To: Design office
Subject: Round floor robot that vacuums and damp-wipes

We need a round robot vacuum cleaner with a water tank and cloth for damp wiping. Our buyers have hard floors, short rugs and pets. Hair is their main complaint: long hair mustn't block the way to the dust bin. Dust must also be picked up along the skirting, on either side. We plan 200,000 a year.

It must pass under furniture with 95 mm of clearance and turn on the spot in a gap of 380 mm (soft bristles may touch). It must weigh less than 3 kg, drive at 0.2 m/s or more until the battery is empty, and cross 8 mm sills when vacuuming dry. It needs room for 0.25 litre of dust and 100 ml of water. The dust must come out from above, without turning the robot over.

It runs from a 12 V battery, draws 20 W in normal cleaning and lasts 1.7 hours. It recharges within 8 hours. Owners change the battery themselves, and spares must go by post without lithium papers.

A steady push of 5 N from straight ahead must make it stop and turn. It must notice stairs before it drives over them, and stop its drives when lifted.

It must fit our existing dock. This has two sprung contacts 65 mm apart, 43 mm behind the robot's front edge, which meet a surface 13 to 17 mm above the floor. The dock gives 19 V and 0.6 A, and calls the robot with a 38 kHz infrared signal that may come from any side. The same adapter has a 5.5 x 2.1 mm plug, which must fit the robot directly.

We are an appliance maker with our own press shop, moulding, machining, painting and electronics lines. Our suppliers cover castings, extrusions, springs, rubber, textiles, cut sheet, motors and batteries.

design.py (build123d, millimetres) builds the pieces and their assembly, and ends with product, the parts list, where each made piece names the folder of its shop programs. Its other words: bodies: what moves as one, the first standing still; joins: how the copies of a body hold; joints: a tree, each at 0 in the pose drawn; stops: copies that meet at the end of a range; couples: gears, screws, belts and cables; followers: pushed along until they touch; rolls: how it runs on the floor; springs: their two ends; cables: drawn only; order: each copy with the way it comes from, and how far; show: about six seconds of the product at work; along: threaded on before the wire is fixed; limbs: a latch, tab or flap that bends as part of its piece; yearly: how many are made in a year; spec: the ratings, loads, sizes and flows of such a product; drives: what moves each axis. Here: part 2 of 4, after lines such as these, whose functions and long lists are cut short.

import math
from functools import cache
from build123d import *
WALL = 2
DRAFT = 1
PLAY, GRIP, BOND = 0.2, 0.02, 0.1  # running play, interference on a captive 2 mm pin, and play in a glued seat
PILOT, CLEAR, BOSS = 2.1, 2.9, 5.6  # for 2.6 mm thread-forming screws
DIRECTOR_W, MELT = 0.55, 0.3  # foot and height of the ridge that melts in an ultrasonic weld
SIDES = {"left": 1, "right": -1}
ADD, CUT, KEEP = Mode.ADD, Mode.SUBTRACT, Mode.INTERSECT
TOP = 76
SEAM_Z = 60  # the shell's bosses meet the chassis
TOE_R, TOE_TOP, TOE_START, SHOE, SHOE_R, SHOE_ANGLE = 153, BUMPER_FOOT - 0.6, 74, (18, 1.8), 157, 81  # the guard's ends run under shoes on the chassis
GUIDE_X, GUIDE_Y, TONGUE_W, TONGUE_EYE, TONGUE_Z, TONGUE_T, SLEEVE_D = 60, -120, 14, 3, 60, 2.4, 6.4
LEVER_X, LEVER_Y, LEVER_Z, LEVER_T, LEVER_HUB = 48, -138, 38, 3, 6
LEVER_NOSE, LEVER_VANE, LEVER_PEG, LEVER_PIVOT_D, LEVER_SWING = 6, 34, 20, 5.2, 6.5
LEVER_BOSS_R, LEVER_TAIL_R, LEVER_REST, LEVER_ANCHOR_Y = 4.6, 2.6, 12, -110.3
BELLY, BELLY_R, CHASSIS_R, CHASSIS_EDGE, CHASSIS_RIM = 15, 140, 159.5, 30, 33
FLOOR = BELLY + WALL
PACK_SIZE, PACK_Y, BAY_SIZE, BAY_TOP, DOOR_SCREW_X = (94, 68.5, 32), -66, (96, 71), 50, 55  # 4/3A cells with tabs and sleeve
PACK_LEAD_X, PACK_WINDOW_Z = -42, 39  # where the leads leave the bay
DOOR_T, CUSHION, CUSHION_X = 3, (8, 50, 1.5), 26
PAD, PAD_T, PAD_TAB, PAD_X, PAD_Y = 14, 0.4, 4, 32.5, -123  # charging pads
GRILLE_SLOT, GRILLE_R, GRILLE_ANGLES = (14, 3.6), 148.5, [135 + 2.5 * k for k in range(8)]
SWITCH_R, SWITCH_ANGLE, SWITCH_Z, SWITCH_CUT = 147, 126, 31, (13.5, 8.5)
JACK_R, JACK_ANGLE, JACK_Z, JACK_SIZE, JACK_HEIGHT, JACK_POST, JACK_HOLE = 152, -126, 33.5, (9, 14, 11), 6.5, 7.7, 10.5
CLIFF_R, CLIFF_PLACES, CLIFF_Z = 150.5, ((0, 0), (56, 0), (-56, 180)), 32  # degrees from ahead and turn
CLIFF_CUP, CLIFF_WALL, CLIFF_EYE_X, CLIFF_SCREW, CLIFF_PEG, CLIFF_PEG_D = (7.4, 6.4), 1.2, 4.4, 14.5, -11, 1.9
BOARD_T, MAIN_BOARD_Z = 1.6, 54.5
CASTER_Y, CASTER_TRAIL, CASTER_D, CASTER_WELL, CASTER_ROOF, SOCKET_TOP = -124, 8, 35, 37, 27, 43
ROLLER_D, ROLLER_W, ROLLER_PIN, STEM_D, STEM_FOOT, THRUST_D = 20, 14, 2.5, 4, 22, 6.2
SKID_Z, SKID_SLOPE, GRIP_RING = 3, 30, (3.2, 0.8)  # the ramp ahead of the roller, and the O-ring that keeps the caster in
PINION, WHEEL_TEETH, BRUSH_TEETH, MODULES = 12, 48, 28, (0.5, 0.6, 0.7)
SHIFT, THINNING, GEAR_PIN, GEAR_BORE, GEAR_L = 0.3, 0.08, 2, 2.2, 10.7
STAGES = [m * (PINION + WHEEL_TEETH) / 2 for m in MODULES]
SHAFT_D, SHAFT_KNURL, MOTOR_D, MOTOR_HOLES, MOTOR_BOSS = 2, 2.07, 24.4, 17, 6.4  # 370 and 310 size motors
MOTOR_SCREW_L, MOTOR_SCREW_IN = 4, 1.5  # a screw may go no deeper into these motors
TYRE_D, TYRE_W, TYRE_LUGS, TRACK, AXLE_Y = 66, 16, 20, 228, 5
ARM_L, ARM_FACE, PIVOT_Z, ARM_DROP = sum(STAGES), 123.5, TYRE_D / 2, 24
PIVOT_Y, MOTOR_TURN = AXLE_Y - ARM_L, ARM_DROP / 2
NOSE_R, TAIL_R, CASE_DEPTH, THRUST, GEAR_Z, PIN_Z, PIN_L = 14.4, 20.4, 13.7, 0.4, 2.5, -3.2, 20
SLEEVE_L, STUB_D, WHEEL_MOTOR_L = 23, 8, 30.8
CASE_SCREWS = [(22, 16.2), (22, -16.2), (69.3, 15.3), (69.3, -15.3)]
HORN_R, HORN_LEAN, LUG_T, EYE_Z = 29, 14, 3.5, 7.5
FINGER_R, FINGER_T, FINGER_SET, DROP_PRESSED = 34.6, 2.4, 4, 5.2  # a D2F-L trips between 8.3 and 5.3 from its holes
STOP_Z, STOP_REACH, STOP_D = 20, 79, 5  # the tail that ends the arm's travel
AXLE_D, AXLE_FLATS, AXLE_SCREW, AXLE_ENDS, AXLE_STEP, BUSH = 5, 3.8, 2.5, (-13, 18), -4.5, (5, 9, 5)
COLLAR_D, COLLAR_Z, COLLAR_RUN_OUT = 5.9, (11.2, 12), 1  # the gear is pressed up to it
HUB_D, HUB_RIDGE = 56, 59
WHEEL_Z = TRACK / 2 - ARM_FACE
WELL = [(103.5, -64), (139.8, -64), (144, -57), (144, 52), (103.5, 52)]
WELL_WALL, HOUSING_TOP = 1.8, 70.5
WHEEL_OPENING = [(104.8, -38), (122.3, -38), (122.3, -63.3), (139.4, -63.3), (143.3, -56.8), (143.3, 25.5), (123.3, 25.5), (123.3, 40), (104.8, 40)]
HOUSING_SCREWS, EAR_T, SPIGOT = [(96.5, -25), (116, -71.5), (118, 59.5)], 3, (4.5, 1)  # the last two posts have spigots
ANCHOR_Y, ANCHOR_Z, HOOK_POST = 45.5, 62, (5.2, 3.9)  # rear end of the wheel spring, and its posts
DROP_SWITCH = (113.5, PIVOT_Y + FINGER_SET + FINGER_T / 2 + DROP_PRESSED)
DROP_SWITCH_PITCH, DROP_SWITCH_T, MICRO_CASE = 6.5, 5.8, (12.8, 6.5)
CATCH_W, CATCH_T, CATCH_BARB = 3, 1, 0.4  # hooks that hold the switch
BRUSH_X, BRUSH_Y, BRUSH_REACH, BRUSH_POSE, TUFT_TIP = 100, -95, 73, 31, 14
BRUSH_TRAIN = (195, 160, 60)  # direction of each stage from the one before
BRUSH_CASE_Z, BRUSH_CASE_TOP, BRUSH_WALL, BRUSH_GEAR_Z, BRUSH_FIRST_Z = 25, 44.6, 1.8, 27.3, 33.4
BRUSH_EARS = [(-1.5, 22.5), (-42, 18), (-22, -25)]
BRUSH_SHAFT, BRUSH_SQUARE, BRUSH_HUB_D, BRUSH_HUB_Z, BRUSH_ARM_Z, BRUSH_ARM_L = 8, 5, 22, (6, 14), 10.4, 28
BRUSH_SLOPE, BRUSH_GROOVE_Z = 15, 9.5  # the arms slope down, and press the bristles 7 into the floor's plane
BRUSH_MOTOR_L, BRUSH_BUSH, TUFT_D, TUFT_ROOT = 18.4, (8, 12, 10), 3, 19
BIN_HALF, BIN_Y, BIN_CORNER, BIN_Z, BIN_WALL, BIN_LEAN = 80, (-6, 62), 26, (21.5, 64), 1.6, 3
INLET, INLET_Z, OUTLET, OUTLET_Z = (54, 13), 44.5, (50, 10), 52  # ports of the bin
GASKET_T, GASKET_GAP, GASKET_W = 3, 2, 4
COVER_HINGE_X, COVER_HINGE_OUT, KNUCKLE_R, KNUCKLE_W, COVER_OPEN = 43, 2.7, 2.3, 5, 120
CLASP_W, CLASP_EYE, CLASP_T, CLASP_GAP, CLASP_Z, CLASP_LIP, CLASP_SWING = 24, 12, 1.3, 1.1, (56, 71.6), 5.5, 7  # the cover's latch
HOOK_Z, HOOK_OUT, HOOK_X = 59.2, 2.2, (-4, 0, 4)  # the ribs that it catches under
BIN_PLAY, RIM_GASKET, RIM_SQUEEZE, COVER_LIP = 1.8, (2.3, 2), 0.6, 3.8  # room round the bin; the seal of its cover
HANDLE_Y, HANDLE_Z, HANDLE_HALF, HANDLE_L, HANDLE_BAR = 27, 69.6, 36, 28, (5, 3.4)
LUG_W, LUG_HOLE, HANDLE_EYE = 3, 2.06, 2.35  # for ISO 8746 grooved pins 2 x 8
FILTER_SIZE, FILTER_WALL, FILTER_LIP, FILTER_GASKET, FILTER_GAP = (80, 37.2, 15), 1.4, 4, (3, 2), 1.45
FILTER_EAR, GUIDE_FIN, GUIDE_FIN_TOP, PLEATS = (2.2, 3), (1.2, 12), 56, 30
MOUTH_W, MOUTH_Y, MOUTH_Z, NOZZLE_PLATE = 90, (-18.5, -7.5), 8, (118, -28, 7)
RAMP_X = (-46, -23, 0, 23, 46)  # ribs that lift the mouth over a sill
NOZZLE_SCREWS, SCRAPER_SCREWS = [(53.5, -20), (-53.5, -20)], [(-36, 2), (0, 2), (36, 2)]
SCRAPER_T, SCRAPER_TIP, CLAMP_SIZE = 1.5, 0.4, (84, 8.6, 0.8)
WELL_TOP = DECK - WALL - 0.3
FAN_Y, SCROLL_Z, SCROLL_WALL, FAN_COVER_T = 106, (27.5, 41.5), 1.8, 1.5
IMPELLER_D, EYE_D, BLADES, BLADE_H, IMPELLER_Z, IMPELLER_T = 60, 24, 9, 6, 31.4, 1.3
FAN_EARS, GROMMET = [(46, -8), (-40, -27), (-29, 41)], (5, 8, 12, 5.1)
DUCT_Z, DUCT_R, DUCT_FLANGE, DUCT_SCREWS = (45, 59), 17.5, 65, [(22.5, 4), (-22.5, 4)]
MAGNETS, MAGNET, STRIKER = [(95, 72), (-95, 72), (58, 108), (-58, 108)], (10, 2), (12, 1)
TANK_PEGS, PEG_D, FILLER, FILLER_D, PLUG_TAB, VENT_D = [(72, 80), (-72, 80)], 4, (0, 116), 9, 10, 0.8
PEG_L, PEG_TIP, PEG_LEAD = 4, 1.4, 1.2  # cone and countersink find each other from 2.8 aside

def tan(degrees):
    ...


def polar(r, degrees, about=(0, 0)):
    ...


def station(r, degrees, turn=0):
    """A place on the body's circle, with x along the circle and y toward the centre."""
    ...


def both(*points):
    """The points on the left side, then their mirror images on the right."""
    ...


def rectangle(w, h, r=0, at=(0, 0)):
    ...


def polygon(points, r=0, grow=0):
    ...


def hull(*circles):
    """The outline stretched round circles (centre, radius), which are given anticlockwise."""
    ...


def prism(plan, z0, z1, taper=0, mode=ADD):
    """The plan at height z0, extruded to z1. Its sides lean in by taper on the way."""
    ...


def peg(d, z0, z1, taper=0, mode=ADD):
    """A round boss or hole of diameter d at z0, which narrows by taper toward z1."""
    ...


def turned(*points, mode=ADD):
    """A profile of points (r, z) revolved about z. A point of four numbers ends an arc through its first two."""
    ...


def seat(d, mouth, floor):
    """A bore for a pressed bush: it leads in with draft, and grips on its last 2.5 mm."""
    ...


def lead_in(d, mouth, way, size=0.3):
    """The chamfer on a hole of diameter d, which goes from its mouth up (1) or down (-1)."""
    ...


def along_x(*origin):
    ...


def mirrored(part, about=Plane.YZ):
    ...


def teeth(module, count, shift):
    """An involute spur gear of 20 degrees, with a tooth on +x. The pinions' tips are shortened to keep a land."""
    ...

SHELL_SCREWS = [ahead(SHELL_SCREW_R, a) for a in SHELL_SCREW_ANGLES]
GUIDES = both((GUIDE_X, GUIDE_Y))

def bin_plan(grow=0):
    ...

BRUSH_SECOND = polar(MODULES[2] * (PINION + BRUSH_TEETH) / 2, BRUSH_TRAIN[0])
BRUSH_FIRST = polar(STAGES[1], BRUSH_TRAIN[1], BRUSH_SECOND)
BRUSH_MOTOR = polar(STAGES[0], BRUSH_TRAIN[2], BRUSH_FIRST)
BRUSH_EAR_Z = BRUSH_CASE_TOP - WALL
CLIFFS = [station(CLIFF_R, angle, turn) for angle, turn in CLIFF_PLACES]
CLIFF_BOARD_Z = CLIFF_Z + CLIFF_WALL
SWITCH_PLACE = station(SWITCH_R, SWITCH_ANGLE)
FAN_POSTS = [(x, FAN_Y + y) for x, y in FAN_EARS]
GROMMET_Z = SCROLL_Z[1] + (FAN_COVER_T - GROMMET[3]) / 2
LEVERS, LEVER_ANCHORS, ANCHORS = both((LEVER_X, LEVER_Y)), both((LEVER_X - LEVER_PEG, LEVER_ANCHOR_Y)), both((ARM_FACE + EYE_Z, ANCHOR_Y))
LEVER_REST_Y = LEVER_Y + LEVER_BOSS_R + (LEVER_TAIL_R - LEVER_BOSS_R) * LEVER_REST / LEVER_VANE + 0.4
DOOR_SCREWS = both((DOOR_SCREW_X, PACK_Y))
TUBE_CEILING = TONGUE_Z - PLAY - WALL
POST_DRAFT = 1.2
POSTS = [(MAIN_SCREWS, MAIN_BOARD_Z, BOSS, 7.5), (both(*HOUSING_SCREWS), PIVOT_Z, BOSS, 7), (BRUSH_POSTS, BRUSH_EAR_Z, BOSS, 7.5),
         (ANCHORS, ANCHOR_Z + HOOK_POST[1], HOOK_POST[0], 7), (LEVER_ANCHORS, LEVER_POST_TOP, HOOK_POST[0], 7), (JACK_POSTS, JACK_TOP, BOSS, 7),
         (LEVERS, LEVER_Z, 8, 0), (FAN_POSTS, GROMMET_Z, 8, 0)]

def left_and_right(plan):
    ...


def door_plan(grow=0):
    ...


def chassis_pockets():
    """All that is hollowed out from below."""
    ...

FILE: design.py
@cache
def make_chassis():
    half_mouth, wheel_wall = MOUTH_W / 2 + WALL + 0.5, polygon(WELL, 2, WELL_WALL)
    with BuildPart() as chassis:
        # Walls of the bin's well, with gaps for the nozzle and the duct
        prism(bin_plan(BIN_PLAY + 1.4), WELL_TOP, BELLY, -0.6)
        prism(bin_plan(BIN_PLAY), WELL_TOP, BELLY, 0.6, CUT)
        prism(rectangle(2 * half_mouth + 2, 10, at=(0, BIN_Y[0])), WELL_TOP, BELLY, 0.6, CUT)
        prism(rectangle(DUCT_FLANGE + 1.5, 10, at=(0, BIN_Y[1])), WELL_TOP, SCROLL_Z[1], 0.6, CUT)
        prism(rectangle(2 * (COVER_HINGE_X + KNUCKLE_W + 1), 10, at=(0, BIN_Y[1])), WELL_TOP, CLASP_Z[0] - 2, 0.6, CUT)
        with Locations(*both((BIN_HALF, 5), (BIN_HALF, 28))):  # ribs that centre the bin
            prism(rectangle(4, 1.4), BELLY, BIN_Z[0] + 4, 0.6)
        with Locations(*both((45, 48))):  # and carry it
            prism(rectangle(1.6, 14), BELLY, BIN_Z[0], DRAFT)
        # Wheel wells, with the lower halves of the arms' bearings
        with BuildPart():
            prism(wheel_wall, PIVOT_Z, BELLY, -DRAFT)
            prism(polygon(WELL), PIVOT_Z, BELLY, DRAFT, CUT)
            add(arm_bearings(), mode=CUT)
            prism(rectangle(2, 6, at=(ARM_FACE + LUG_T / 2, PIVOT_Y + STOP_REACH + 3.6)), BELLY, STOP_Z)
            with Locations(ANCHORS[0]):  # fins that take the spring's pull on its post
                prism(rectangle(1.1, 11, at=(0, -0.5)), ANCHOR_Z - 4.5, BELLY, -DRAFT / 2)
                prism(rectangle(1.4, 16, at=(0, -0.5)), PIVOT_Z - 0.5, BELLY, -DRAFT / 2)
            mirror(about=Plane.YZ)
        # Battery box, caster well, switch pocket, cliff turrets
        prism(door_plan(PLAY + WALL), BELLY, FLOOR + WALL)
        prism(rectangle(BAY_SIZE[0] + 2 * WALL, BAY_SIZE[1] + 2 * WALL, 3, (0, PACK_Y)), FLOOR, BAY_TOP + WALL, DRAFT)
        with Locations((0, CASTER_Y)):
            peg(CASTER_WELL + 2 * WALL, BELLY, CASTER_ROOF + WALL, DRAFT)
            peg(8.4, CASTER_ROOF, SOCKET_TOP, DRAFT)
            prism(rectangle(16, 5, at=(0, CASTER_WELL / 2 + 1)), BELLY, CASTER_ROOF + WALL, DRAFT)  # joins the well to the battery box
        with Locations(SWITCH_PLACE):
            prism(rectangle(22.6, 17.6, 3.3), BELLY, SWITCH_Z + 1.8, DRAFT)
        with Locations(*CLIFFS):
            prism(rectangle(2 * CLIFF_EYE_X + CLIFF_CUP[0] + 3.2, CLIFF_CUP[1] + 3.2, 2), CLIFF_Z, BELLY, -0.6)
            prism(rectangle(2 * CLIFF_EYE_X - CLIFF_CUP[0] - PLAY, CLIFF_CUP[1] + 3), CLIFF_Z, CLIFF_BOARD_Z)  # keeps the lamp's light from the receiver
            with Locations((CLIFF_SCREW, 0)):
                peg(BOSS - 0.4, CLIFF_BOARD_Z, BELLY, -0.6)
            with Locations((CLIFF_PEG, 0)):  # keeps the board from turning about its screw
                prism(rectangle(3.6, 2.6, 0.8), CLIFF_BOARD_Z, BELLY, -0.6)
                peg(CLIFF_PEG_D, CLIFF_BOARD_Z, CLIFF_BOARD_Z + BOARD_T + 0.4, 3)
        with Locations(*both((LEVER_X - LEVER_REST, LEVER_REST_Y + 3))):  # the levers rest here while the bumper is off
            prism(rectangle(1.4, 6), LEVER_Z + LEVER_T, BELLY, -0.6)
        with Locations(station(JACK_R, JACK_ANGLE)):  # the jack's seat and its stop
            prism(rectangle(1.6, 13, at=(0, 2.5)), JACK_Z, BELLY, -0.6)
            prism(rectangle(5, 1.6, at=(0, JACK_SIZE[1] / 2 + 1.1)), JACK_Z + 2.5, BELLY, -0.6)
        # Tubes for the screws of the shell, posts, bosses and the strikers' seats
        with Locations(*SHELL_SCREWS):
            peg(11, BELLY, SEAM_Z + 1.5, DRAFT)
        with Locations(*GUIDES):
            peg(15, BELLY, TONGUE_Z - PLAY, DRAFT)
        for places, top, d, _ in POSTS:
            with Locations(*places):
                peg(d, top, BELLY, -POST_DRAFT)
        for places, foot, d, length in ((LEVERS, LEVER_Z, LEVER_PIVOT_D, LEVER_HUB + PLAY), (FAN_POSTS, GROMMET_Z, GROMMET[0], GROMMET[3])):
            with Locations(*places):
                peg(d, foot, foot + length, 0.6)
        with Locations(*both(*HOUSING_SCREWS[1:])):
            peg(SPIGOT[0], PIVOT_Z, PIVOT_Z + SPIGOT[1], 8)
            peg(PILOT, PIVOT_Z, PIVOT_Z + SPIGOT[1], mode=CUT)
        for places, top in ((DOOR_SCREWS, FLOOR + 8.6), (NOZZLE_SCREWS + SCRAPER_SCREWS, BIN_Z[0])):
            with Locations(*places):
                peg(BOSS, top, BELLY, -DRAFT)
        with Locations(*TANK_PEGS):
            peg(PEG_D + 4, BELLY, BELLY + PEG_L + 2.3, 2)
        with Locations(*MAGNETS):
            peg(STRIKER[0] + 4, BELLY, FLOOR + STRIKER[1])
        # The dish
        turned((0, BELLY + 1), (BELLY_R - 0.4, BELLY + 1), (CHASSIS_R - 0.9, CHASSIS_EDGE + 0.6), (CHASSIS_R - 0.9, TOP), (0, TOP), mode=KEEP)
        turned((0, BELLY), (BELLY_R, BELLY), (CHASSIS_R, CHASSIS_EDGE), (CHASSIS_R, CHASSIS_RIM), (CHASSIS_R - 1.8, CHASSIS_RIM),
               (CHASSIS_R - 1.8, CHASSIS_EDGE + 1.1), (BELLY_R - 0.7, FLOOR), (0, FLOOR))
        with BuildPart(mode=Mode.PRIVATE) as shoe:  # the bumper's toes slide under these
            prism(rectangle(*SHOE), CHASSIS_EDGE - 0.6, TOE_TOP + MELT + 0.15, DRAFT)
            chamfer(shoe.edges().group_by(Axis.Z)[0].filter_by(Axis.Y), 1)
        with Locations(*[station(SHOE_R, side * SHOE_ANGLE) for side in SIDES.values()]):
            add(shoe.part)
        add(chassis_pockets(), mode=CUT)
        with BuildPart(mode=CUT):  # openings and holes
            prism(left_and_right(polygon(WHEEL_OPENING)), BELLY, CHASSIS_EDGE)
            prism(rectangle(2 * half_mouth, MOUTH_Y[1] - MOUTH_Y[0] + 2 * WALL + 1, at=(0, sum(MOUTH_Y) / 2)), BELLY, FLOOR + 1)
            prism(rectangle(9, 7, 1, (PACK_LEAD_X, PACK_Y + BAY_SIZE[1] / 2)), BAY_TOP + WALL, PACK_WINDOW_Z, DRAFT)
            with Locations(*[station(GRILLE_R, side * a, 90) for side in SIDES.values() for a in GRILLE_ANGLES]):
                prism(rectangle(*GRILLE_SLOT, 1.7), CHASSIS_RIM, BELLY, 0.6)
            with Locations(*CLIFFS):
                with Locations(*both((CLIFF_EYE_X, 0))):
                    prism(rectangle(CLIFF_CUP[0] + PLAY, CLIFF_CUP[1] + PLAY, 1), CLIFF_Z, BELLY, DRAFT)
                with Locations((CLIFF_SCREW, 0)):
                    peg(PILOT, CLIFF_BOARD_Z, CLIFF_BOARD_Z - 7.5)
            with Locations(SWITCH_PLACE):
                prism(rectangle(*SWITCH_CUT), SWITCH_Z, SWITCH_Z + WALL)
            with Locations(*both((PAD_X + PAD / 2 + 0.4, PAD_Y), (PAD_X - PAD / 2 - 0.4, PAD_Y))):
                prism(rectangle(1.8, PAD_TAB + 0.4), BELLY, FLOOR)
            with Locations(*both((BRUSH_X, BRUSH_Y))):
                peg(BRUSH_BUSH[1] + 6, BRUSH_CASE_Z, BELLY, 0.6)
            with Locations((0, CASTER_Y)):
                peg(STEM_D + PLAY, CASTER_ROOF, SOCKET_TOP)
            with Locations(*SHELL_SCREWS):
                peg(CLEAR, SEAM_Z - WALL, SEAM_Z)
                peg(BOSS + 0.3, SEAM_Z, SEAM_Z + 1.5)
            with Locations(*GUIDES):
                peg(SLEEVE_D + PLAY, TUBE_CEILING, TONGUE_Z)
            with Locations(*NOZZLE_SCREWS, *SCRAPER_SCREWS):
                peg(PILOT, BELLY, BIN_Z[0])
            for places, top, depth in [(p, top, depth) for p, top, _, depth in POSTS if depth] + [(LEVERS, LEVER_Z + LEVER_HUB + PLAY, 6.8), (FAN_POSTS, GROMMET_Z + GROMMET[3], 6.6)]:
                with Locations(*places):
                    peg(PILOT, top, top - depth)
    return chassis.part


def make_battery_door():
    with BuildPart() as door:
        prism(door_plan(), WALL, WALL - DOOR_T)
        chamfer(door.edges().group_by(Axis.Z)[0], 0.8)
        with Locations(*DOOR_SCREWS):
            peg(CLEAR, 0, WALL, mode=CUT)
            peg(BOSS, 0, WALL - DOOR_T, mode=CUT)
    return door.part


def make_pack_cushion():
    with BuildPart() as cushion:
        prism(rectangle(*CUSHION[:2], 1), 0, CUSHION[2])
    return cushion.part


PAD_FOLD, PAD_BEND = 2.5, PAD_T
PAD_PLATE, PAD_STANDS = PAD - 2 * PAD_T - 0.8, WALL - PAD_BEND + math.pi / 2 * (PAD_BEND + PAD_T / 2) + PAD_FOLD


def charging_pad(folded):
    """A plate under the chassis. Its two tabs pass up through slots, and are then folded over."""
    inner, bend = PAD / 2 - PAD_T, PAD_BEND
    with BuildPart() as pad:
        with BuildSketch(Plane.XZ):
            if folded:
                with Locations((0, WALL / 2)):
                    RectangleRounded(PAD + 2 * bend, WALL + 2 * PAD_T, bend + PAD_T)
                    RectangleRounded(PAD + 2 * bend - 2 * PAD_T, WALL, bend, mode=CUT)
                with Locations((0, WALL)):
                    Rectangle(2 * (inner - PAD_FOLD), 2, mode=CUT)
            else:
                with Locations((0, 5)):
                    RectangleRounded(PAD + 2 * bend, 10 + 2 * PAD_T, bend + PAD_T)
                    RectangleRounded(PAD + 2 * bend - 2 * PAD_T, 10, bend, mode=CUT)
                with Locations((0, PAD_STANDS + 5)):
                    Rectangle(2 * PAD, 10, mode=CUT)
        extrude(amount=PAD_TAB / 2, both=True)
        prism(rectangle(PAD_PLATE, PAD, 1), -PAD_T, 0)
    return pad.part


def make_charging_pad():
    return charging_pad(True)


def make_striker():
    """A steel disc in the belly, to which a magnet of the tank clings."""
    with BuildPart() as striker:
        peg(STRIKER[0], 0, STRIKER[1])
    return striker.part


def make_cliff_cover():
    """A clear cup that keeps dust from a lamp or a receiver, which look at the floor through it."""
    with BuildPart() as cover:
        prism(rectangle(CLIFF_CUP[0], CLIFF_CUP[1] + 3, 0.9), 0, CLIFF_WALL)
        prism(rectangle(*CLIFF_CUP, 0.9), 0, -5.5, DRAFT)
        prism(rectangle(CLIFF_CUP[0] - 2.2, CLIFF_CUP[1] - 2.2, 0.5), CLIFF_WALL, CLIFF_WALL - 5.5, DRAFT, CUT)
    return cover.part


SKIRT_FOOT = ROLLER_D / 2 + 4


def roller_gap(mode=ADD):
    prism(rectangle(ROLLER_W + 1.6, 8, at=(0, CASTER_D / 2 - 1.5)), SKIRT_FOOT - 4, SKIRT_FOOT + 4, DRAFT, mode)


def make_caster_carrier():
    top, cheek, r = CASTER_ROOF - 2, ROLLER_W / 2 + 0.4, CASTER_D / 2
    toe = (SKIRT_FOOT - SKID_Z) / tan(SKID_SLOPE) - r
    with BuildPart() as carrier:
        peg(CASTER_D, SKIRT_FOOT, top, 2)
        fillet(carrier.edges().sort_by(Axis.Z)[-1], 2.5)
        peg(CASTER_D - 3.6, SKIRT_FOOT, top - 1.8, 2, CUT)
        peg(8.4, STEM_FOOT, CASTER_ROOF - 0.6)
        peg(THRUST_D, STEM_FOOT, CASTER_ROOF)
        with BuildPart():
            with Locations(*both((cheek + 1.2, 0))):
                prism(rectangle(2.4, CASTER_D), top - 1.3, 0, 0.6)
            prism(rectangle(1.6, r, at=(0, -r / 2 - 3.8)), top - 1.3, 0, 0.6)
            with BuildSketch(Plane.YZ) as side:
                Polygon((-r, top), (-r, SKIRT_FOOT), (toe, SKID_Z), (CASTER_TRAIL + 3, SKID_Z + 2.5), (r, SKIRT_FOOT), (r, top), align=None)
                fillet([v for v in side.vertices() if v.Y < SKIRT_FOOT - 1], 3)
            extrude(amount=r, both=True, mode=KEEP)
            peg(CASTER_D - 2.6, top, 0, 0.6, KEEP)
        roller_gap(CUT)
        peg(STEM_D - 0.08, STEM_FOOT, CASTER_ROOF, mode=CUT)
        with Locations(along_x(0, CASTER_TRAIL, ROLLER_D / 2)):
            Cylinder(ROLLER_PIN / 2 - 0.02, 2 * cheek + 6, mode=CUT)
    return carrier.part


def make_caster_roller():
    r, w, bore = ROLLER_D / 2, ROLLER_W / 2, ROLLER_PIN / 2 + 0.1
    with BuildPart() as roller:
        turned((bore, 0), (r, 0), (r - 0.45, w / 2, r - 1.8, w), (r - 3.2, w), (r - 3.4, 1), (3.1, 1), (2.9, w), (bore, w))
        mirror(about=Plane.XY)
    return roller.part


ROLLER_PIN_L, ROLLER_PIN_KNURL = 19.4, 2.2
ROLLER_PIN_PROFILE = [(0, -1), (1.7, -1), (2, -0.7), (2, 0), (ROLLER_PIN / 2, 0), (ROLLER_PIN / 2, ROLLER_PIN_L - 0.4), (ROLLER_PIN / 2 - 0.3, ROLLER_PIN_L), (0, ROLLER_PIN_L)]


def make_roller_pin():
    """Knurled under its head, where it bites into the fork."""
    with BuildPart() as pin:
        turned(*ROLLER_PIN_PROFILE)
    return pin.part


RING_Z = SOCKET_TOP + GRIP_RING[1] / 2 - 0.1
STEM_L, STEM_GROOVE = SOCKET_TOP - STEM_FOOT + 3.5, (RING_Z - STEM_FOOT - 1, RING_Z - STEM_FOOT + GRIP_RING[1] / 2)
STEM_PROFILE = [(0, -1.2), (3.1, -1.2), (3.4, -0.9), (3.4, 0), (STEM_D / 2, 0), (STEM_D / 2, STEM_L - 0.4), (STEM_D / 2 - 0.4, STEM_L), (0, STEM_L)]


def make_caster_stem():
    """The O-ring in its groove springs out over the socket, so that the caster pulls out from below for cleaning."""
    (low, high), root = STEM_GROOVE, GRIP_RING[0] / 2
    with BuildPart() as stem:
        turned(*STEM_PROFILE)
        turned((root, low), (STEM_D, low), (STEM_D, high), (root, high), mode=CUT)
    return stem.part


# ---------------------------------------------------------------- wheel arms

GEAR_PINS = [(STAGES[0], 0), (STAGES[0] + STAGES[1], 0)]
MOTOR_SCREWS, MOTOR_PAD = [polar(MOTOR_HOLES / 2, MOTOR_TURN + way * 90) for way in (1, -1)], MOTOR_SCREW_L - MOTOR_SCREW_IN
HORN_ANGLE = 90 + HORN_LEAN
HORN = polar(HORN_R, HORN_ANGLE)
STOP_RISE = STOP_Z + STOP_D / 2 - PIVOT_Z
STOP = polar(math.hypot(STOP_REACH, STOP_RISE), math.degrees(math.atan2(STOP_RISE, STOP_REACH)) + ARM_DROP)
BUSH_Z = (WALL + THRUST - BUSH[2], CASE_DEPTH - THRUST)


def arm_frame(side):
    return Location(Plane((side * ARM_FACE, PIVOT_Y, PIVOT_Z), x_dir=(0, 1, 0), z_dir=(side, 0, 0)))


def on_arm(side, x, y, z):
    """Where a point of the left arm, or its mirror image on the right one, lies in the robot."""
    return tuple((arm_frame(side) * Pos(x, side * y, z)).position)


def arm_bearings():
    with BuildPart() as bores:
        with Locations(along_x(0, PIVOT_Y, PIVOT_Z)):
            peg(2 * NOSE_R, WELL[0][0] - 4, WELL[0][0] + 2)
            peg(STUB_D + PLAY, WELL[2][0] - 2, WELL[2][0] + 4)
    return bores.part


def case_plan(inset=0):
    return hull(((0, 0), NOSE_R - inset), ((ARM_L, 0), TAIL_R - inset))


@cache
def make_left_gearcase():
    """The swing arm: a tray for the gears, a sleeve for the motor, a horn for the spring and a tail as its stop."""
    with BuildPart() as case:
        prism(case_plan(), 0, CASE_DEPTH, DRAFT)
        with Locations(*CASE_SCREWS):
            peg(BOSS + 0.3, 0, CASE_DEPTH, DRAFT)
        prism(hull((polar(NOSE_R, HORN_ANGLE), 4.5), (HORN, 3.6)), 0, LUG_T, DRAFT)
        prism(hull((CASE_SCREWS[2], STOP_D / 2 - 0.2), (STOP, STOP_D / 2)), 0, LUG_T, DRAFT)
        with Locations(HORN):
            peg(HOOK_POST[0], EYE_Z + HOOK_POST[1], LUG_T, -0.6)
        peg(2 * NOSE_R, 0, -SLEEVE_L, 0.5)
        with Locations(Rot(Z=ARM_DROP)):  # stands upright on the drop switch at full drop, and ends the arm's side play
            prism(rectangle(FINGER_T, FINGER_R - NOSE_R + 2, 1.1, (FINGER_SET, (NOSE_R + FINGER_R - 2) / 2)), 0, WELL[0][0] + 0.9 - ARM_FACE, 0.6)
        with Locations((ARM_L, 0)):
            peg(BUSH[1] + 4, 0, BUSH_Z[0] - 1.2, DRAFT)
        with BuildPart(mode=CUT):
            prism(case_plan(WALL), CASE_DEPTH, WALL, DRAFT)
            with Locations(*CASE_SCREWS):
                peg(BOSS + 0.3, 0, CASE_DEPTH, DRAFT, CUT)
        with Locations(*GEAR_PINS):
            peg(4.6, WALL, WALL + THRUST)
            peg(5, 0, PIN_Z - 1.2, DRAFT)
            peg(GEAR_PIN - GRIP, PIN_Z, WALL + THRUST, mode=CUT)
            lead_in(GEAR_PIN, WALL + THRUST, -1)
        with Locations((ARM_L, 0)):
            seat(BUSH[1] - 0.06, WALL, BUSH_Z[0])
            peg(AXLE_D + 1, BUSH_Z[0], BUSH_Z[0] - WALL, mode=CUT)
        peg(MOTOR_D + PLAY, 0, -SLEEVE_L, -0.5, CUT)
        peg(MOTOR_BOSS + 0.1, 0, WALL, mode=CUT)
        with Locations(*MOTOR_SCREWS):
            peg(6, WALL, MOTOR_PAD)
            peg(3.3, 0, MOTOR_PAD, mode=CUT)
        with Locations(*CASE_SCREWS):
            peg(PILOT + 0.05, CASE_DEPTH, WALL, 0.6, CUT)
        with Locations(HORN):
            peg(PILOT + 0.05, EYE_Z + HOOK_POST[1], 1.2, 0.6, CUT)
    return case.part


def make_right_gearcase():
    return mirrored(make_left_gearcase(), Plane.XZ)


def make_gearcase_cover():
    shoulder_z, pin_end = WELL[2][0] - ARM_FACE - CASE_DEPTH - 0.4, PIN_Z + PIN_L + PLAY - CASE_DEPTH
    with BuildPart() as cover:
        with BuildSketch():
            add(case_plan(0.25))
            with Locations(*CASE_SCREWS):
                Circle(BOSS / 2)
        extrude(amount=WALL)
        peg(STUB_D + 3, WALL, shoulder_z, DRAFT)
        peg(STUB_D, shoulder_z, shoulder_z + 3)
        peg(STUB_D - 3.6, 0, shoulder_z + 1.5, DRAFT, CUT)
        with Locations((ARM_L, 0)):
            peg(BUSH[1] + 4, WALL, BUSH[2] + 0.8, DRAFT)
            seat(BUSH[1] - 0.06, 0, BUSH[2] - THRUST)
        with Locations(*GEAR_PINS):
            peg(4.6, 0, -THRUST)
            peg(4.6, WALL, pin_end + 1, DRAFT)
            peg(GEAR_PIN + 0.06, -THRUST, pin_end, mode=CUT)
            lead_in(GEAR_PIN, -THRUST, 1, 0.6)
        with BuildPart() as pilots:  # two lips centre it in the ends of the tray
            prism(case_plan(WALL + 0.03), 0, -2.5, DRAFT)
            chamfer(pilots.edges().group_by(Axis.Z)[0], 0.5)
            prism(case_plan(WALL + 1.4), 0, -2.5, -DRAFT, CUT)
            prism(rectangle(ARM_L - 12, 3 * TAIL_R, at=(ARM_L / 2, 0)), 0, -2.5, mode=CUT)
        with Locations(*CASE_SCREWS):
            peg(CLEAR, 0, WALL, mode=CUT)
    return cover.part


PINION_L, PINION_SEAT, FIRST_WHEEL, SECOND_WHEEL, OUTPUT_W = 6, 5, (2.7, 5.7), (6.5, 10.5), 6.1


def make_motor_pinion():
    with BuildPart() as pinion:
        prism(teeth(MODULES[0], PINION, SHIFT), 0, PINION_L)
        peg(SHAFT_D - GRIP, 0, PINION_SEAT, mode=CUT)  # the motor's knurl bites into it, and the shaft's end stops it
        lead_in(SHAFT_D, 0, 1)
    return pinion.part


def web(module, count, hub, z0, z1):
    """Thins a wheel between its hub and its rim, from its face at z0 to z1."""
    rim = module * (count / 2 - 1.55) - 1.6
    turned((hub, z0), (rim, z0), (rim - 0.3, z1), (hub + 0.3, z1), mode=CUT)


@cache
def make_first_gear():
    with BuildPart() as gear:
        peg(4.6, 0, FIRST_WHEEL[0])
        prism(teeth(MODULES[0], WHEEL_TEETH, -SHIFT), *FIRST_WHEEL)
        prism(teeth(MODULES[1], PINION, SHIFT), FIRST_WHEEL[1], GEAR_L)
        web(MODULES[0], WHEEL_TEETH, 2.8, FIRST_WHEEL[0], FIRST_WHEEL[0] + 1.2)
        peg(GEAR_BORE, 0, GEAR_L, mode=CUT)
    return gear.part


@cache
def make_second_gear():
    with BuildPart() as gear:
        prism(teeth(MODULES[2], PINION, SHIFT), 0, SECOND_WHEEL[0])
        prism(teeth(MODULES[1], WHEEL_TEETH, -SHIFT), *SECOND_WHEEL)
        peg(4.6, SECOND_WHEEL[1], GEAR_L)
        web(MODULES[1], WHEEL_TEETH, 2.8, SECOND_WHEEL[1], SECOND_WHEEL[1] - 2)
        peg(GEAR_BORE, 0, GEAR_L, mode=CUT)
    return gear.part


@cache
def make_axle_gear():
    with BuildPart() as gear:
        prism(teeth(MODULES[2], WHEEL_TEETH, -SHIFT), 0, OUTPUT_W - 0.1)
        peg(9.6, OUTPUT_W - 0.1, GEAR_L, DRAFT)
        web(MODULES[2], WHEEL_TEETH, 5, 0, 1.8)
        web(MODULES[2], WHEEL_TEETH, 5, OUTPUT_W - 0.1, OUTPUT_W - 1.9)
        for end in (0, GEAR_L):  # the knurl bites into the waist of the bore
            seat(AXLE_D - 0.12, end, OUTPUT_W - 0.1)
        peg(COLLAR_D + 0.3, COLLAR_Z[0] - GEAR_Z, GEAR_L, -DRAFT, CUT)
        lead_in(AXLE_D - 0.1, COLLAR_Z[0] - GEAR_Z, -1, 0.25)
    return gear.part


AXLE_RUN, AXLE_KNURL, AXLE_CHAMFER = AXLE_D - 0.04, (GEAR_Z + 1, COLLAR_Z[0] - 2), 0.4
AXLE_THREAD, AXLE_DRILL, AXLE_HOLE = 6, 2.05, 8


def make_axle():
    """Knurled where the gear sits; the wheel takes the two flats and a screw."""
    with BuildPart() as axle:
        peg(AXLE_RUN, *AXLE_ENDS)
        chamfer(axle.edges().filter_by(GeomType.CIRCLE), AXLE_CHAMFER)
        turned((0, COLLAR_Z[0]), (COLLAR_D / 2, COLLAR_Z[0]), (COLLAR_D / 2, COLLAR_Z[1]), (AXLE_RUN / 2, COLLAR_Z[1] + COLLAR_RUN_OUT), (0, COLLAR_Z[1] + COLLAR_RUN_OUT))
        with Locations(*both(((AXLE_FLATS + AXLE_D) / 2, 0))):
            prism(rectangle(AXLE_D, AXLE_D), AXLE_ENDS[0], AXLE_STEP, mode=CUT)
        peg(AXLE_SCREW, AXLE_ENDS[0], AXLE_ENDS[0] + AXLE_THREAD, mode=CUT)
        peg(AXLE_DRILL, AXLE_ENDS[0], AXLE_ENDS[0] + AXLE_HOLE, mode=CUT)
    return axle.part


def hub_rim(inset=0):
    w = TYRE_W / 2
    return [(HUB_D / 2 - inset, -w), (HUB_D / 2 + 0.15 - inset, -1), (HUB_RIDGE / 2 - inset, -1), (HUB_RIDGE / 2 - inset, 1), (HUB_D / 2 + 0.15 - inset, 1), (HUB_D / 2 - inset, w)]


def hub_outside():
    """The rim, with a notched ridge that keys the tyre."""
    with BuildPart() as rim:
        turned((0, -TYRE_W / 2), *hub_rim(), (0, TYRE_W / 2))
        with PolarLocations(HUB_RIDGE / 2, 8):
            prism(rectangle(2, 5), -1, 1, mode=CUT)
    return rim.part


HUB_SEAT = AXLE_ENDS[0] - WHEEL_Z


def make_wheel_hub():
    w = TYRE_W / 2
    with BuildPart() as hub:
        add(hub_outside())
        peg(HUB_D - 4, w, 1.8 - w, DRAFT, CUT)
        peg(10.4, 1.8 - w, AXLE_STEP - WHEEL_Z, DRAFT)
        peg(18, 1.8 - w, w - 0.3, DRAFT)  # the lip that overlaps the bearing boss
        with BuildPart(mode=CUT):
            peg(15, w, 1.8 - w, DRAFT)
            peg(10.4, 1.8 - w, AXLE_STEP - WHEEL_Z, DRAFT, CUT)
        with PolarLocations(17.3, 6):
            prism(rectangle(18, 1.2), 1.8 - w, 0, DRAFT)
        with BuildSketch(mode=Mode.PRIVATE) as bore:
            Circle(AXLE_D / 2 + 0.02)
            Rectangle(AXLE_FLATS + 0.04, AXLE_D + 1, mode=KEEP)
        prism(bore.sketch, HUB_SEAT, w, mode=CUT)
        lead_in(AXLE_FLATS, AXLE_STEP - WHEEL_Z, -1, 0.8)
        peg(6.4, -w, HUB_SEAT - WALL, mode=CUT)
        peg(AXLE_SCREW + 0.3, HUB_SEAT - WALL, HUB_SEAT, mode=CUT)
    return hub.part


def make_tyre():
    """Two staggered rows of lugs."""
    r, w = TYRE_D / 2, TYRE_W / 2
    with BuildPart() as tyre:
        turned((0, -w), (r - 0.8, -w), (r - 0.15, -w + 1), (r, 0), (r - 0.15, w - 1), (r - 0.8, w), (0, w))
        for way, start in ((1, 0), (-1, 180 / TYRE_LUGS)):
            with PolarLocations(r, TYRE_LUGS, start + 90 / TYRE_LUGS):
                prism(rectangle(3.6, 4.4), way * w, way * 0.6, DRAFT, CUT)
        add(hub_outside(), mode=CUT)
    return tyre.part


STOP_TOP = on_arm(1, *STOP, 0)
CATCHES = [Pos(*DROP_SWITCH, HOUSING_TOP - WALL) * Pos(0, -1.5) * Rot(Z=turn) * Pos(MICRO_CASE[0] / 2 + 0.05, 0) for turn in (0, 180)]


def catch():
    """A hook that hangs from the roof, with its barb toward -x."""
    grip, tip = -DROP_SWITCH_T - 0.05, -DROP_SWITCH_T - 1.6
    with BuildPart() as hook:
        with BuildSketch(Plane.XZ):
            Polygon((0, 0), (0.06, grip), (-CATCH_BARB, grip), (-CATCH_BARB, grip - 0.3), (0.3, tip), (CATCH_T, tip), (CATCH_T + 0.15, 0), align=None)
        extrude(amount=CATCH_W, both=True)
        prism(rectangle(6, CATCH_W), 0, tip, DRAFT, KEEP)
    return hook.part


def housing_outside():
    with BuildPart() as body:
        prism(polygon(WELL, 3, WELL_WALL), PIVOT_Z, HOUSING_TOP, DRAFT)
        fillet(body.edges().group_by(Axis.Z)[-1], 1.5)
    return body.part


@cache
def make_left_wheel_housing():
    roof = HOUSING_TOP - WALL
    with BuildPart() as housing:
        add(housing_outside())
        for (x, y), (dx, dy) in zip(HOUSING_SCREWS, ((1, 0), (0, 1), (0, -1))):
            prism(hull(((x, y), 3.6), ((x + 9 * dx, y + 9 * dy), 5)), PIVOT_Z, PIVOT_Z + EAR_T, DRAFT)
        prism(polygon(WELL, 1), PIVOT_Z, roof, DRAFT, CUT)
        add(arm_bearings(), mode=CUT)
        with Locations(STOP_TOP[:2]):  # the arm's upper stop
            prism(rectangle(1.8, 12, at=(LUG_T / 2 - 0.4, 0)), roof, STOP_TOP[2] + STOP_D / 2, DRAFT)
        front, rear = on_arm(1, *HORN, 0)[1] - 2, ANCHOR_Y + 4.7  # the spring is hooked on through this slot, once the bearings are shut
        prism(rectangle(9, rear - front, 3, (ARM_FACE + EYE_Z, (front + rear) / 2)), roof, HOUSING_TOP, mode=CUT)
        with Locations(DROP_SWITCH):
            with Locations((DROP_SWITCH_PITCH / 2, 0), (-DROP_SWITCH_PITCH / 2, 0)):
                peg(1.9, roof, roof - 3)
            prism(rectangle(16, 7, 1, (0, 8)), roof, HOUSING_TOP, mode=CUT)  # over the switch's terminals
        with Locations(*CATCHES):
            add(catch())
            prism(rectangle(1.6, CATCH_W + 0.6, at=(-0.8, 0)), 0, WALL, mode=CUT)
        prism(rectangle(12, 7, 1, (WELL[0][0], DROP_SWITCH[1] + 9)), HOUSING_TOP, roof - 6.5, DRAFT, CUT)  # way out for its leads
        with Locations(*HOUSING_SCREWS):
            peg(CLEAR, PIVOT_Z, PIVOT_Z + EAR_T, mode=CUT)
        with Locations(*HOUSING_SCREWS[1:]):
            peg(SPIGOT[0] + 0.06, PIVOT_Z, PIVOT_Z + SPIGOT[1], 8, CUT)
    return housing.part


def make_right_wheel_housing():
    return mirrored(make_left_wheel_housing())


# ---------------------------------------------------------------- side brushes

BRUSH_MOTOR_Z = BRUSH_CASE_TOP + BRUSH_WALL
BRUSH_MOTOR_TURN = BRUSH_TRAIN[2] + 90
BRUSH_BOSS_Z, BRUSH_BUSH_Z = BELLY + 0.6, BRUSH_GEAR_Z - BRUSH_BUSH[2]
BRUSH_SEAT = BRUSH_HUB_Z[1] - 4.3


def brush_plan(inset=0):
    return hull(((0, 0), 13.6 - inset), (BRUSH_MOTOR, 14.4 - inset), (BRUSH_FIRST, 15.2 - inset), (BRUSH_SECOND, 17.7 - inset))


def brush_lid_plan():
    with BuildSketch() as plan:
        add(brush_plan())
        for x, y in BRUSH_EARS:
            add(hull(((x, y), 3.4), (((x + BRUSH_SECOND[0] - 4) / 2, (y + BRUSH_SECOND[1] + 4) / 2), 6)))
    return plan.sketch

@cache
def make_left_brush_case():
    floor = BRUSH_CASE_Z + BRUSH_WALL
    with BuildPart() as case:
        prism(brush_plan(), BRUSH_EAR_Z, BRUSH_CASE_Z, DRAFT)
        chamfer(case.edges().group_by(Axis.Z)[0], 1.7)
        prism(brush_lid_plan(), BRUSH_EAR_Z, BRUSH_CASE_TOP)
        prism(brush_plan(BRUSH_WALL), BRUSH_CASE_TOP, floor, DRAFT, CUT)
        peg(BRUSH_BUSH[1] + 4, BRUSH_CASE_Z, BRUSH_BOSS_Z, DRAFT)
        with BuildPart(mode=CUT):  # the bush's seat, with six crush ribs
            peg(BRUSH_BUSH[1] + 0.3, BRUSH_BUSH_Z, floor, -0.6)
            with PolarLocations(BRUSH_BUSH[1] / 2 + 0.55, 6):
                peg(1.2, BRUSH_BUSH_Z, BRUSH_BUSH_Z + 4, mode=CUT)
                peg(1.2, BRUSH_BUSH_Z + 4, floor - 1, 1.5, CUT)
        peg(BRUSH_SHAFT + 0.6, BRUSH_BOSS_Z, BRUSH_BUSH_Z, mode=CUT)
        for place, top in ((BRUSH_SECOND, BRUSH_GEAR_Z), (BRUSH_FIRST, BRUSH_FIRST_Z)):
            with Locations(place):
                peg(4.8, floor, top, DRAFT)
                peg(4.8, BRUSH_CASE_Z, BRUSH_CASE_Z - 1.5)
                peg(GEAR_PIN - GRIP, BRUSH_CASE_Z, top, mode=CUT)
                peg(1.2, BRUSH_CASE_Z - 1.5, BRUSH_CASE_Z, mode=CUT)
        with Locations(*BRUSH_EARS):
            peg(CLEAR, BRUSH_EAR_Z, BRUSH_CASE_TOP, mode=CUT)
    return case.part


def make_right_brush_case():
    return mirrored(make_left_brush_case())


@cache
def make_left_brush_cover():
    with BuildPart() as cover:
        prism(brush_lid_plan(), BRUSH_CASE_TOP, BRUSH_MOTOR_Z)
        with Locations(Pos(*BRUSH_MOTOR) * Rot(Z=BRUSH_MOTOR_TURN)):
            peg(MOTOR_D + 3.6, BRUSH_MOTOR_Z, BRUSH_MOTOR_Z + 9, DRAFT)
            peg(MOTOR_D + PLAY, BRUSH_MOTOR_Z, BRUSH_MOTOR_Z + 9, -DRAFT, CUT)
            peg(MOTOR_BOSS + 0.1, BRUSH_CASE_TOP, BRUSH_MOTOR_Z, mode=CUT)
            with Locations((MOTOR_HOLES / 2, 0), (-MOTOR_HOLES / 2, 0)):
                peg(2.3, BRUSH_CASE_TOP, BRUSH_MOTOR_Z, mode=CUT)
        for place, gear in ((BRUSH_SECOND, BRUSH_GEAR_Z), (BRUSH_FIRST, BRUSH_FIRST_Z)):
            with Locations(place):
                peg(4.8, BRUSH_CASE_TOP, gear + GEAR_L + PLAY, DRAFT)
                peg(GEAR_PIN + 0.06, gear + GEAR_L, BRUSH_MOTOR_Z - 1, mode=CUT)
        with Locations(*BRUSH_EARS):
            peg(CLEAR, BRUSH_CASE_TOP, BRUSH_MOTOR_Z, mode=CUT)
    return cover.part


def make_right_brush_cover():
    return mirrored(make_left_brush_cover())


def make_brush_gear():
    top = BRUSH_GEAR_Z + OUTPUT_W - 0.1
    with BuildPart() as gear:
        prism(teeth(MODULES[2], BRUSH_TEETH, -SHIFT), BRUSH_GEAR_Z, top)
        peg(BRUSH_SHAFT - 0.15, BRUSH_GEAR_Z, BRUSH_HUB_Z[1], 0.5)
        prism(rectangle(BRUSH_SQUARE, BRUSH_SQUARE, 0.5), BRUSH_HUB_Z[1], BRUSH_SEAT, 0.6)
        peg(13.4, top, top - 3.6, DRAFT, CUT)
        peg(4.2, top, BRUSH_SEAT + 8.5, DRAFT, CUT)
        peg(PILOT, BRUSH_SEAT, BRUSH_SEAT + 7, mode=CUT)
    return gear.part


def arm_z(r):
    """Height of an arm's axis at radius r."""
    return BRUSH_ARM_Z - (r - BRUSH_HUB_D / 2) * tan(BRUSH_SLOPE)


def arm_rod(d, start, end):
    """A rod on the axis of the arm along x, with upright ends at two radii."""
    with BuildPart() as rod:
        with Locations(Pos(Z=arm_z(0)) * Rot(Y=90 + BRUSH_SLOPE)):
            peg(d, 0, 2 * end)
        prism(rectangle(end - start, 2 * d, at=((start + end) / 2, 0)), -BRUSH_REACH, BRUSH_REACH, mode=KEEP)
    return rod.part


def make_brush_hub():
    """Three elastic arms that slope down, each with a socket for a tuft."""
    low, high = BRUSH_HUB_Z
    arm, socket = arm_rod(TUFT_D + 2.6, BRUSH_HUB_D / 2 - 2, BRUSH_ARM_L), arm_rod(TUFT_D, TUFT_ROOT, BRUSH_ARM_L + 1)
    with BuildPart() as hub:
        turned((0, low), (6.4, low), (9.4, low + 1.4, BRUSH_HUB_D / 2, BRUSH_ARM_Z), (BRUSH_HUB_D / 2 - 0.3, high), (0, high))
        turned((5, high), (BRUSH_HUB_D / 2 - 2, high), (BRUSH_HUB_D / 2 - 2.3, BRUSH_GROOVE_Z), (5.2, BRUSH_GROOVE_Z), mode=CUT)
        with PolarLocations(0, 3):
            add(arm)
            add(socket, mode=CUT)
        prism(rectangle(BRUSH_SQUARE + 0.1, BRUSH_SQUARE + 0.1, 0.4), high, BRUSH_SEAT, 0.6, CUT)
        peg(5.6, low, BRUSH_SEAT - WALL, mode=CUT)
        peg(CLEAR, low, BRUSH_SEAT, mode=CUT)
    return hub.part


def make_tuft():
    """A bundle of nylon bristles along x."""
    root, flat, steps = BRUSH_ARM_L + 0.5, 1.4, 6
    lift = flat / 2 - arm_z(BRUSH_REACH)
    rows = [(TUFT_ROOT, TUFT_D, TUFT_D, arm_z(TUFT_ROOT))]
    for share in (k / steps for k in range(steps + 1)):
        r = root + share * (BRUSH_REACH - root)
        rows.append((r, TUFT_D + (TUFT_TIP - TUFT_D) * share ** 0.8, TUFT_D + (flat - TUFT_D) * share, arm_z(r) + lift * share ** 2 * (3 - share) / 2))
    with BuildPart() as tuft:
        for x, w, h, z in rows:
            with BuildSketch(Plane.YZ.offset(x)):
                with Locations((0, z)):
                    Ellipse(w / 2, h / 2)
        loft(ruled=True)
    return tuft.part


def washer(bore, outside, thickness):
    with BuildPart() as ring:
        peg(outside, 0, thickness)
        peg(bore, 0, thickness, mode=CUT)
    return ring.part


FELT = (BRUSH_SHAFT, 14.4, 1.5)


def make_felt_washer():
    return washer(*FELT)


# ---------------------------------------------------------------- nozzle, bin and fan


def bin_wall(end, out=0, z=BIN_Z[1]):
    """A place on the bin's front (0) or rear (1) wall at height z, or out from it: x across, y up the wall, z away from the bin."""
    way = 2 * end - 1
    normal = Vector(0, way, -tan(BIN_LEAN)).normalized()
    on_wall = Vector(0, BIN_Y[end] - way * (BIN_Z[1] - z) * tan(BIN_LEAN), z)
    return Plane(on_wall + normal * out, x_dir=(-way, 0, 0), z_dir=normal)


def port(end, size, z, inside, outside):
    """An opening along y, from so far inside the bin's front (0) or rear (1) wall to so far outside it."""
    with Locations(Plane(bin_wall(end, z=z).origin, x_dir=(1, 0, 0), z_dir=(0, 2 * end - 1, 0))):
        prism(rectangle(*size, 2), -inside, outside, mode=CUT)


PLATE_Z = BELLY - WALL
CLAMP_Z = PLATE_Z - SCRAPER_T - CLAMP_SIZE[2]
NOZZLE_TOP = INLET_Z + INLET[1] / 2 + 1


def nozzle_shaft(grow):
    """The way from the mouth up to the bin's inlet, or the body that lies grow outside it."""
    rear = lambda z: bin_wall(0, GASKET_GAP + WALL - grow, z).origin.Y
    rows = [(BELLY, MOUTH_W / 2, MOUTH_Y[0]), (INLET_Z - 9, INLET[0] / 2 + 6, MOUTH_Y[0] + 0.5), (INLET_Z + 1, INLET[0] / 2 + 2.5, MOUTH_Y[0] + 1.5), (NOZZLE_TOP + grow, INLET[0] / 2 + 1, MOUTH_Y[0] + 5)]
    with BuildPart() as shaft:
        for z, half, front in rows:
            with BuildSketch(Plane.XY.offset(z)):
                Polygon((-half - 1.1 * grow, front - grow), (half + 1.1 * grow, front - grow), (half + 1.1 * grow, rear(z)), (-half - 1.1 * grow, rear(z)), align=None)
        loft(ruled=True)
    return shaft.part


def mouth_plan(grow=0):
    rear = bin_wall(0, GASKET_GAP + WALL, BELLY).origin.Y
    return rectangle(MOUTH_W + 2 * grow, rear - MOUTH_Y[0] + 2 * grow, at=(0, (rear + MOUTH_Y[0]) / 2))


def make_nozzle():
    width, front, rear = NOZZLE_PLATE
    face = lambda z, back=0: (bin_wall(0, GASKET_GAP, z).origin.Y - back, z)
    with BuildPart() as nozzle:
        add(nozzle_shaft(WALL))
        with BuildPart():  # the plate that closes the well's wall and carries the gasket
            with BuildSketch(Plane.YZ):
                Polygon(face(BELLY), face(WELL_TOP), face(WELL_TOP, 1.2), face(BELLY, 4.4), align=None)
            extrude(amount=MOUTH_W, both=True)
            prism(rectangle(MOUTH_W + 2.2 * WALL, 60), BELLY, WELL_TOP, 0.6, KEEP)
            prism(rectangle(CLASP_W + 3, 60), WELL_TOP, CLASP_Z[0] - 0.7, 0.6, CUT)  # room for the bin's latch
        prism(rectangle(width, rear - front, 3, (0, (front + rear) / 2)), PLATE_Z, BELLY)
        prism(mouth_plan(WALL), PLATE_Z, MOUTH_Z, 2)
        with BuildPart():
            with Locations(*[(x, (front + MOUTH_Y[0]) / 2) for x in RAMP_X]):
                prism(rectangle(1.4, MOUTH_Y[0] - front), PLATE_Z, MOUTH_Z, DRAFT)
            with BuildSketch(Plane.YZ):
                Polygon((front + 0.5, PLATE_Z), (MOUTH_Y[0] - WALL + 0.3, MOUTH_Z), (MOUTH_Y[0] - 1, MOUTH_Z), (MOUTH_Y[0] - 1, PLATE_Z), align=None)
            extrude(amount=MOUTH_W, both=True, mode=KEEP)
        add(nozzle_shaft(0), mode=CUT)
        prism(mouth_plan(), BELLY, MOUTH_Z, -DRAFT, CUT)
        port(0, INLET, INLET_Z, 0, GASKET_GAP + WALL + 1)
        with Locations(*SCRAPER_SCREWS):
            peg(5, PLATE_Z, PLATE_Z - SCRAPER_T)
        with Locations(*NOZZLE_SCREWS, *SCRAPER_SCREWS):
            peg(CLEAR, MOUTH_Z, BELLY, mode=CUT)
    return nozzle.part


def make_scraper():
    """A soft blade behind the mouth, whose wings gather the dirt."""
    y, half, t = MOUTH_Y[1] + WALL + 0.4, MOUTH_W / 2 + WALL + 0.5, 1.6
    line = [(half + 9.5, y - 9.5), (half, y)]
    with BuildPart() as scraper:
        back = [(x + 0.4 * t, v + t) if k else (x + 0.7 * t, v + 0.7 * t) for k, (x, v) in enumerate(line)]
        blade = line + [(-x, v) for x, v in reversed(line)] + [(-x, v) for x, v in back] + back[::-1]
        prism(polygon(blade), PLATE_Z, SCRAPER_TIP, 1.5)
        prism(polygon([(-half + 2, y + 0.5), (half - 2, y + 0.5), (half - 2, NOZZLE_PLATE[2]), (-half + 2, NOZZLE_PLATE[2])]), PLATE_Z, PLATE_Z - SCRAPER_T)
        with Locations(*SCRAPER_SCREWS):
            peg(5.1, PLATE_Z, PLATE_Z - SCRAPER_T, mode=CUT)
    return scraper.part


def make_scraper_clamp():
    with BuildPart() as clamp:
        with BuildSketch():
            RectangleRounded(*CLAMP_SIZE[:2], 2)
            with Locations(*[(x, 0) for x, _ in SCRAPER_SCREWS]):
                Circle(CLEAR / 2, mode=CUT)
        extrude(amount=CLAMP_SIZE[2])
    return clamp.part


def gasket(opening):
    with BuildPart() as frame:
        with BuildSketch():
            RectangleRounded(opening[0] + 2 * GASKET_W, opening[1] + 2 * GASKET_W, 2 + GASKET_W)
            RectangleRounded(*opening, 2, mode=CUT)
        extrude(amount=GASKET_T)
    return frame.part


def make_inlet_gasket():
    return gasket(INLET)


def make_outlet_gasket():
    return gasket(OUTLET)


EYE_GASKET = (EYE_D + 4, EYE_D + 11, GASKET_T)


def make_eye_gasket():
    return washer(*EYE_GASKET)


BIN_FLOOR = BIN_Z[0] + BIN_WALL
FILTER_PLACE = bin_wall(1, -BIN_WALL - FILTER_GAP, BIN_FLOOR + FILTER_SIZE[1] / 2 + 0.1).location * Rot(Y=180)
FILTER_WEDGE = BIN_LEAN + 0.6
COVER_Z = BIN_Z[1] + RIM_GASKET[1] - RIM_SQUEEZE
COVER_TOP = COVER_Z + BIN_WALL
COVER_AXIS = (BIN_Y[1] + COVER_HINGE_OUT, COVER_Z)
HEEL_L = (COVER_HINGE_OUT - (COVER_Z - BIN_Z[1]) * tan(BIN_LEAN)) / (-polar(1, COVER_OPEN)[0] - polar(1, COVER_OPEN)[1] * tan(BIN_LEAN))
CLASP_Y, CLASP_ROOT = BIN_Y[0] - CLASP_GAP - CLASP_T / 2, CLASP_Z[1] - CLASP_T
LUG_X = HANDLE_HALF + 0.3 + LUG_W / 2
COVER_LUG_X = COVER_HINGE_X + 0.3 + LUG_W / 2
FLAP, FLAP_T, FLAP_ROOT, FLAP_OPEN = (INLET[0] + 6, INLET[1] + 9), 0.5, 6, 50
FLAP_PLACE = bin_wall(0, -BIN_WALL - FLAP_T, INLET_Z + 2).location


def ear_depth(y):
    """The filter's ears are wedges, which are thicker toward the top."""
    return FILTER_EAR[1] + (y + FILTER_SIZE[1] / 2) * tan(FILTER_WEDGE)


def bin_outside():
    with BuildPart() as body:
        prism(bin_plan(), BIN_Z[1], BIN_Z[0], BIN_LEAN)
        fillet(body.edges().group_by(Axis.Z)[0], 2)
    return body.part


def bin_room():
    with BuildPart() as room:
        prism(bin_plan(-BIN_WALL), BIN_Z[1], BIN_FLOOR, BIN_LEAN)
        fillet(room.edges().group_by(Axis.Z)[0], 0.4)
    return room.part


def make_bin():
    on_ear, (axis_y, axis_z) = (FILTER_PLACE * Pos(Z=ear_depth(0))).position, COVER_AXIS
    fin_y = on_ear.Y - (GUIDE_FIN_TOP - on_ear.Z) * tan(FILTER_WEDGE - BIN_LEAN) - GUIDE_FIN[1] / 2
    with BuildPart() as dust_bin:
        add(bin_outside())
        with BuildPart(mode=Mode.PRIVATE) as lug:  # of the cover's hinge
            for z in (axis_z + KNUCKLE_R + 1, CLASP_Z[0]):
                prism(rectangle(LUG_W, 14, at=(0, axis_y)), BIN_Z[1], z, 0.6)
            with BuildSketch(Plane.YZ):
                add(hull((COVER_AXIS, KNUCKLE_R), ((axis_y, BIN_Z[1] - 1), KNUCKLE_R + 0.2)))
                Rectangle(3 * axis_y, 2 * BIN_Z[1], mode=CUT)
                Polygon((BIN_Y[1] - 1, BIN_Z[1]), (BIN_Y[1] - 1, CLASP_Z[0]), (axis_y + KNUCKLE_R + 0.2, BIN_Z[1] - 1), (axis_y + KNUCKLE_R + 0.2, BIN_Z[1]), align=None)
            extrude(amount=LUG_W, both=True, mode=KEEP)
            with Locations(along_x(0, *COVER_AXIS)):
                Cylinder(LUG_HOLE / 2, LUG_W + 1, mode=CUT)
        with Locations(*both((COVER_LUG_X, 0))):
            add(lug.part)
        for x in HOOK_X:  # the latch rides down these ribs, and catches under them
            with BuildSketch(Plane.YZ.offset(x)):
                with Locations((BIN_Y[0], 0)):
                    Polygon((0.6, BIN_Z[1]), (0, BIN_Z[1]), (-HOOK_OUT, HOOK_Z + 0.8), (-HOOK_OUT, HOOK_Z), (0.6, HOOK_Z), align=None)
            extrude(amount=0.65, both=True)
        with BuildPart(mode=CUT):
            add(bin_room())
            with Locations(*both((FILTER_SIZE[0] / 2 + GUIDE_FIN[0], fin_y))):  # they wedge the filter onto its gasket, and bar it if it is turned round
                prism(rectangle(*GUIDE_FIN, 0.5), GUIDE_FIN_TOP, BIN_Z[0], BIN_LEAN - FILTER_WEDGE, CUT)
        port(0, INLET, INLET_Z, BIN_WALL + 1, 1)
        port(1, OUTLET, OUTLET_Z, BIN_WALL + 1, 1)
    return dust_bin.part


def clasp_eye(mode=ADD):
    prism(rectangle(CLASP_EYE, 4, at=(0, BIN_Y[0] - CLASP_GAP - 1.7)), CLASP_Z[1], HOOK_Z - 0.05, DRAFT, mode)


def make_rim_gasket():
    """Lies under the cover, round its lip, and is squeezed on the bin's rim; it lifts the cover once the latch lets go."""
    with BuildPart() as frame:
        with BuildSketch():
            add(bin_plan())
            add(bin_plan(-RIM_GASKET[0]), mode=CUT)
        extrude(amount=RIM_GASKET[1])
    return frame.part


def make_bin_cover():
    """Hinged at the rear, where two heels stop it. One latch at the front, with a lip for the thumb, keeps it shut."""
    (tip, crest), lean, (axis_y, _) = CLASP_Z, tan(0.6), COVER_AXIS
    inner, outer = (lambda z, y=CLASP_Y + way * CLASP_T / 2: (y - (CLASP_ROOT - z) * lean, z) for way in (1, -1))
    with BuildPart() as cover:
        prism(bin_plan(), COVER_Z, COVER_TOP)
        with BuildPart():
            prism(bin_plan(-RIM_GASKET[0] - 0.1), COVER_Z, COVER_Z - COVER_LIP, DRAFT)
            prism(bin_plan(-RIM_GASKET[0] - 1.4), COVER_Z, COVER_Z - COVER_LIP, -DRAFT, CUT)
        prism(rectangle(2 * BIN_HALF - 14, CLASP_T + 0.2, at=(0, BIN_Y[0] + CLASP_T / 2 + 0.1)), COVER_TOP, crest, DRAFT)  # stiffens the front edge
        with BuildPart():  # the latch
            with BuildSketch(Plane.YZ):
                Polygon((BIN_Y[0] + 0.5, crest), (outer(crest)[0] + 0.6, crest), outer(crest - 0.6), outer(tip + 2), (BIN_Y[0] - CLASP_LIP, tip + 1.2), (BIN_Y[0] - CLASP_LIP, tip),
                        (inner(tip)[0] - 0.5, tip), inner(tip + 0.9), inner(CLASP_ROOT), (BIN_Y[0] + 0.5, CLASP_ROOT), align=None)
            extrude(amount=CLASP_W, both=True)
            prism(rectangle(CLASP_W, 30), tip, crest, 0.6, KEEP)
            clasp_eye(CUT)
        with BuildPart(mode=Mode.PRIVATE) as knuckle:
            with Locations(along_x(0, *COVER_AXIS)):
                Cylinder(KNUCKLE_R, KNUCKLE_W)
            prism(rectangle(KNUCKLE_W, HEEL_L + COVER_HINGE_OUT, at=(0, axis_y + (HEEL_L - COVER_HINGE_OUT) / 2)), COVER_Z, COVER_TOP)
            with Locations(along_x(0, *COVER_AXIS)):
                Cylinder(HANDLE_EYE / 2, KNUCKLE_W, mode=CUT)
        with Locations(*both((COVER_HINGE_X - KNUCKLE_W / 2, 0))):
            add(knuckle.part)
        with BuildPart(mode=Mode.PRIVATE) as lug:
            with BuildSketch(Plane.YZ):
                add(hull(((0, HANDLE_Z), 2.6), ((0, COVER_Z - 3), 5.5)))
            extrude(amount=2, both=True)
            prism(rectangle(LUG_W, 14), COVER_TOP, HANDLE_Z + 3, DRAFT, KEEP)
            with Locations(along_x(0, 0, HANDLE_Z)):
                Cylinder(LUG_HOLE / 2, LUG_W + 1, mode=CUT)
        with Locations(*both((LUG_X, HANDLE_Y))):
            add(lug.part)
        with Locations(*[(0, HANDLE_Y + way * (HANDLE_L - HANDLE_BAR[0] / 2)) for way in (1, -1)]):  # rests of the handle
            prism(rectangle(20, 1.4), COVER_TOP, HANDLE_Z - HANDLE_BAR[1] / 2)
    return cover.part
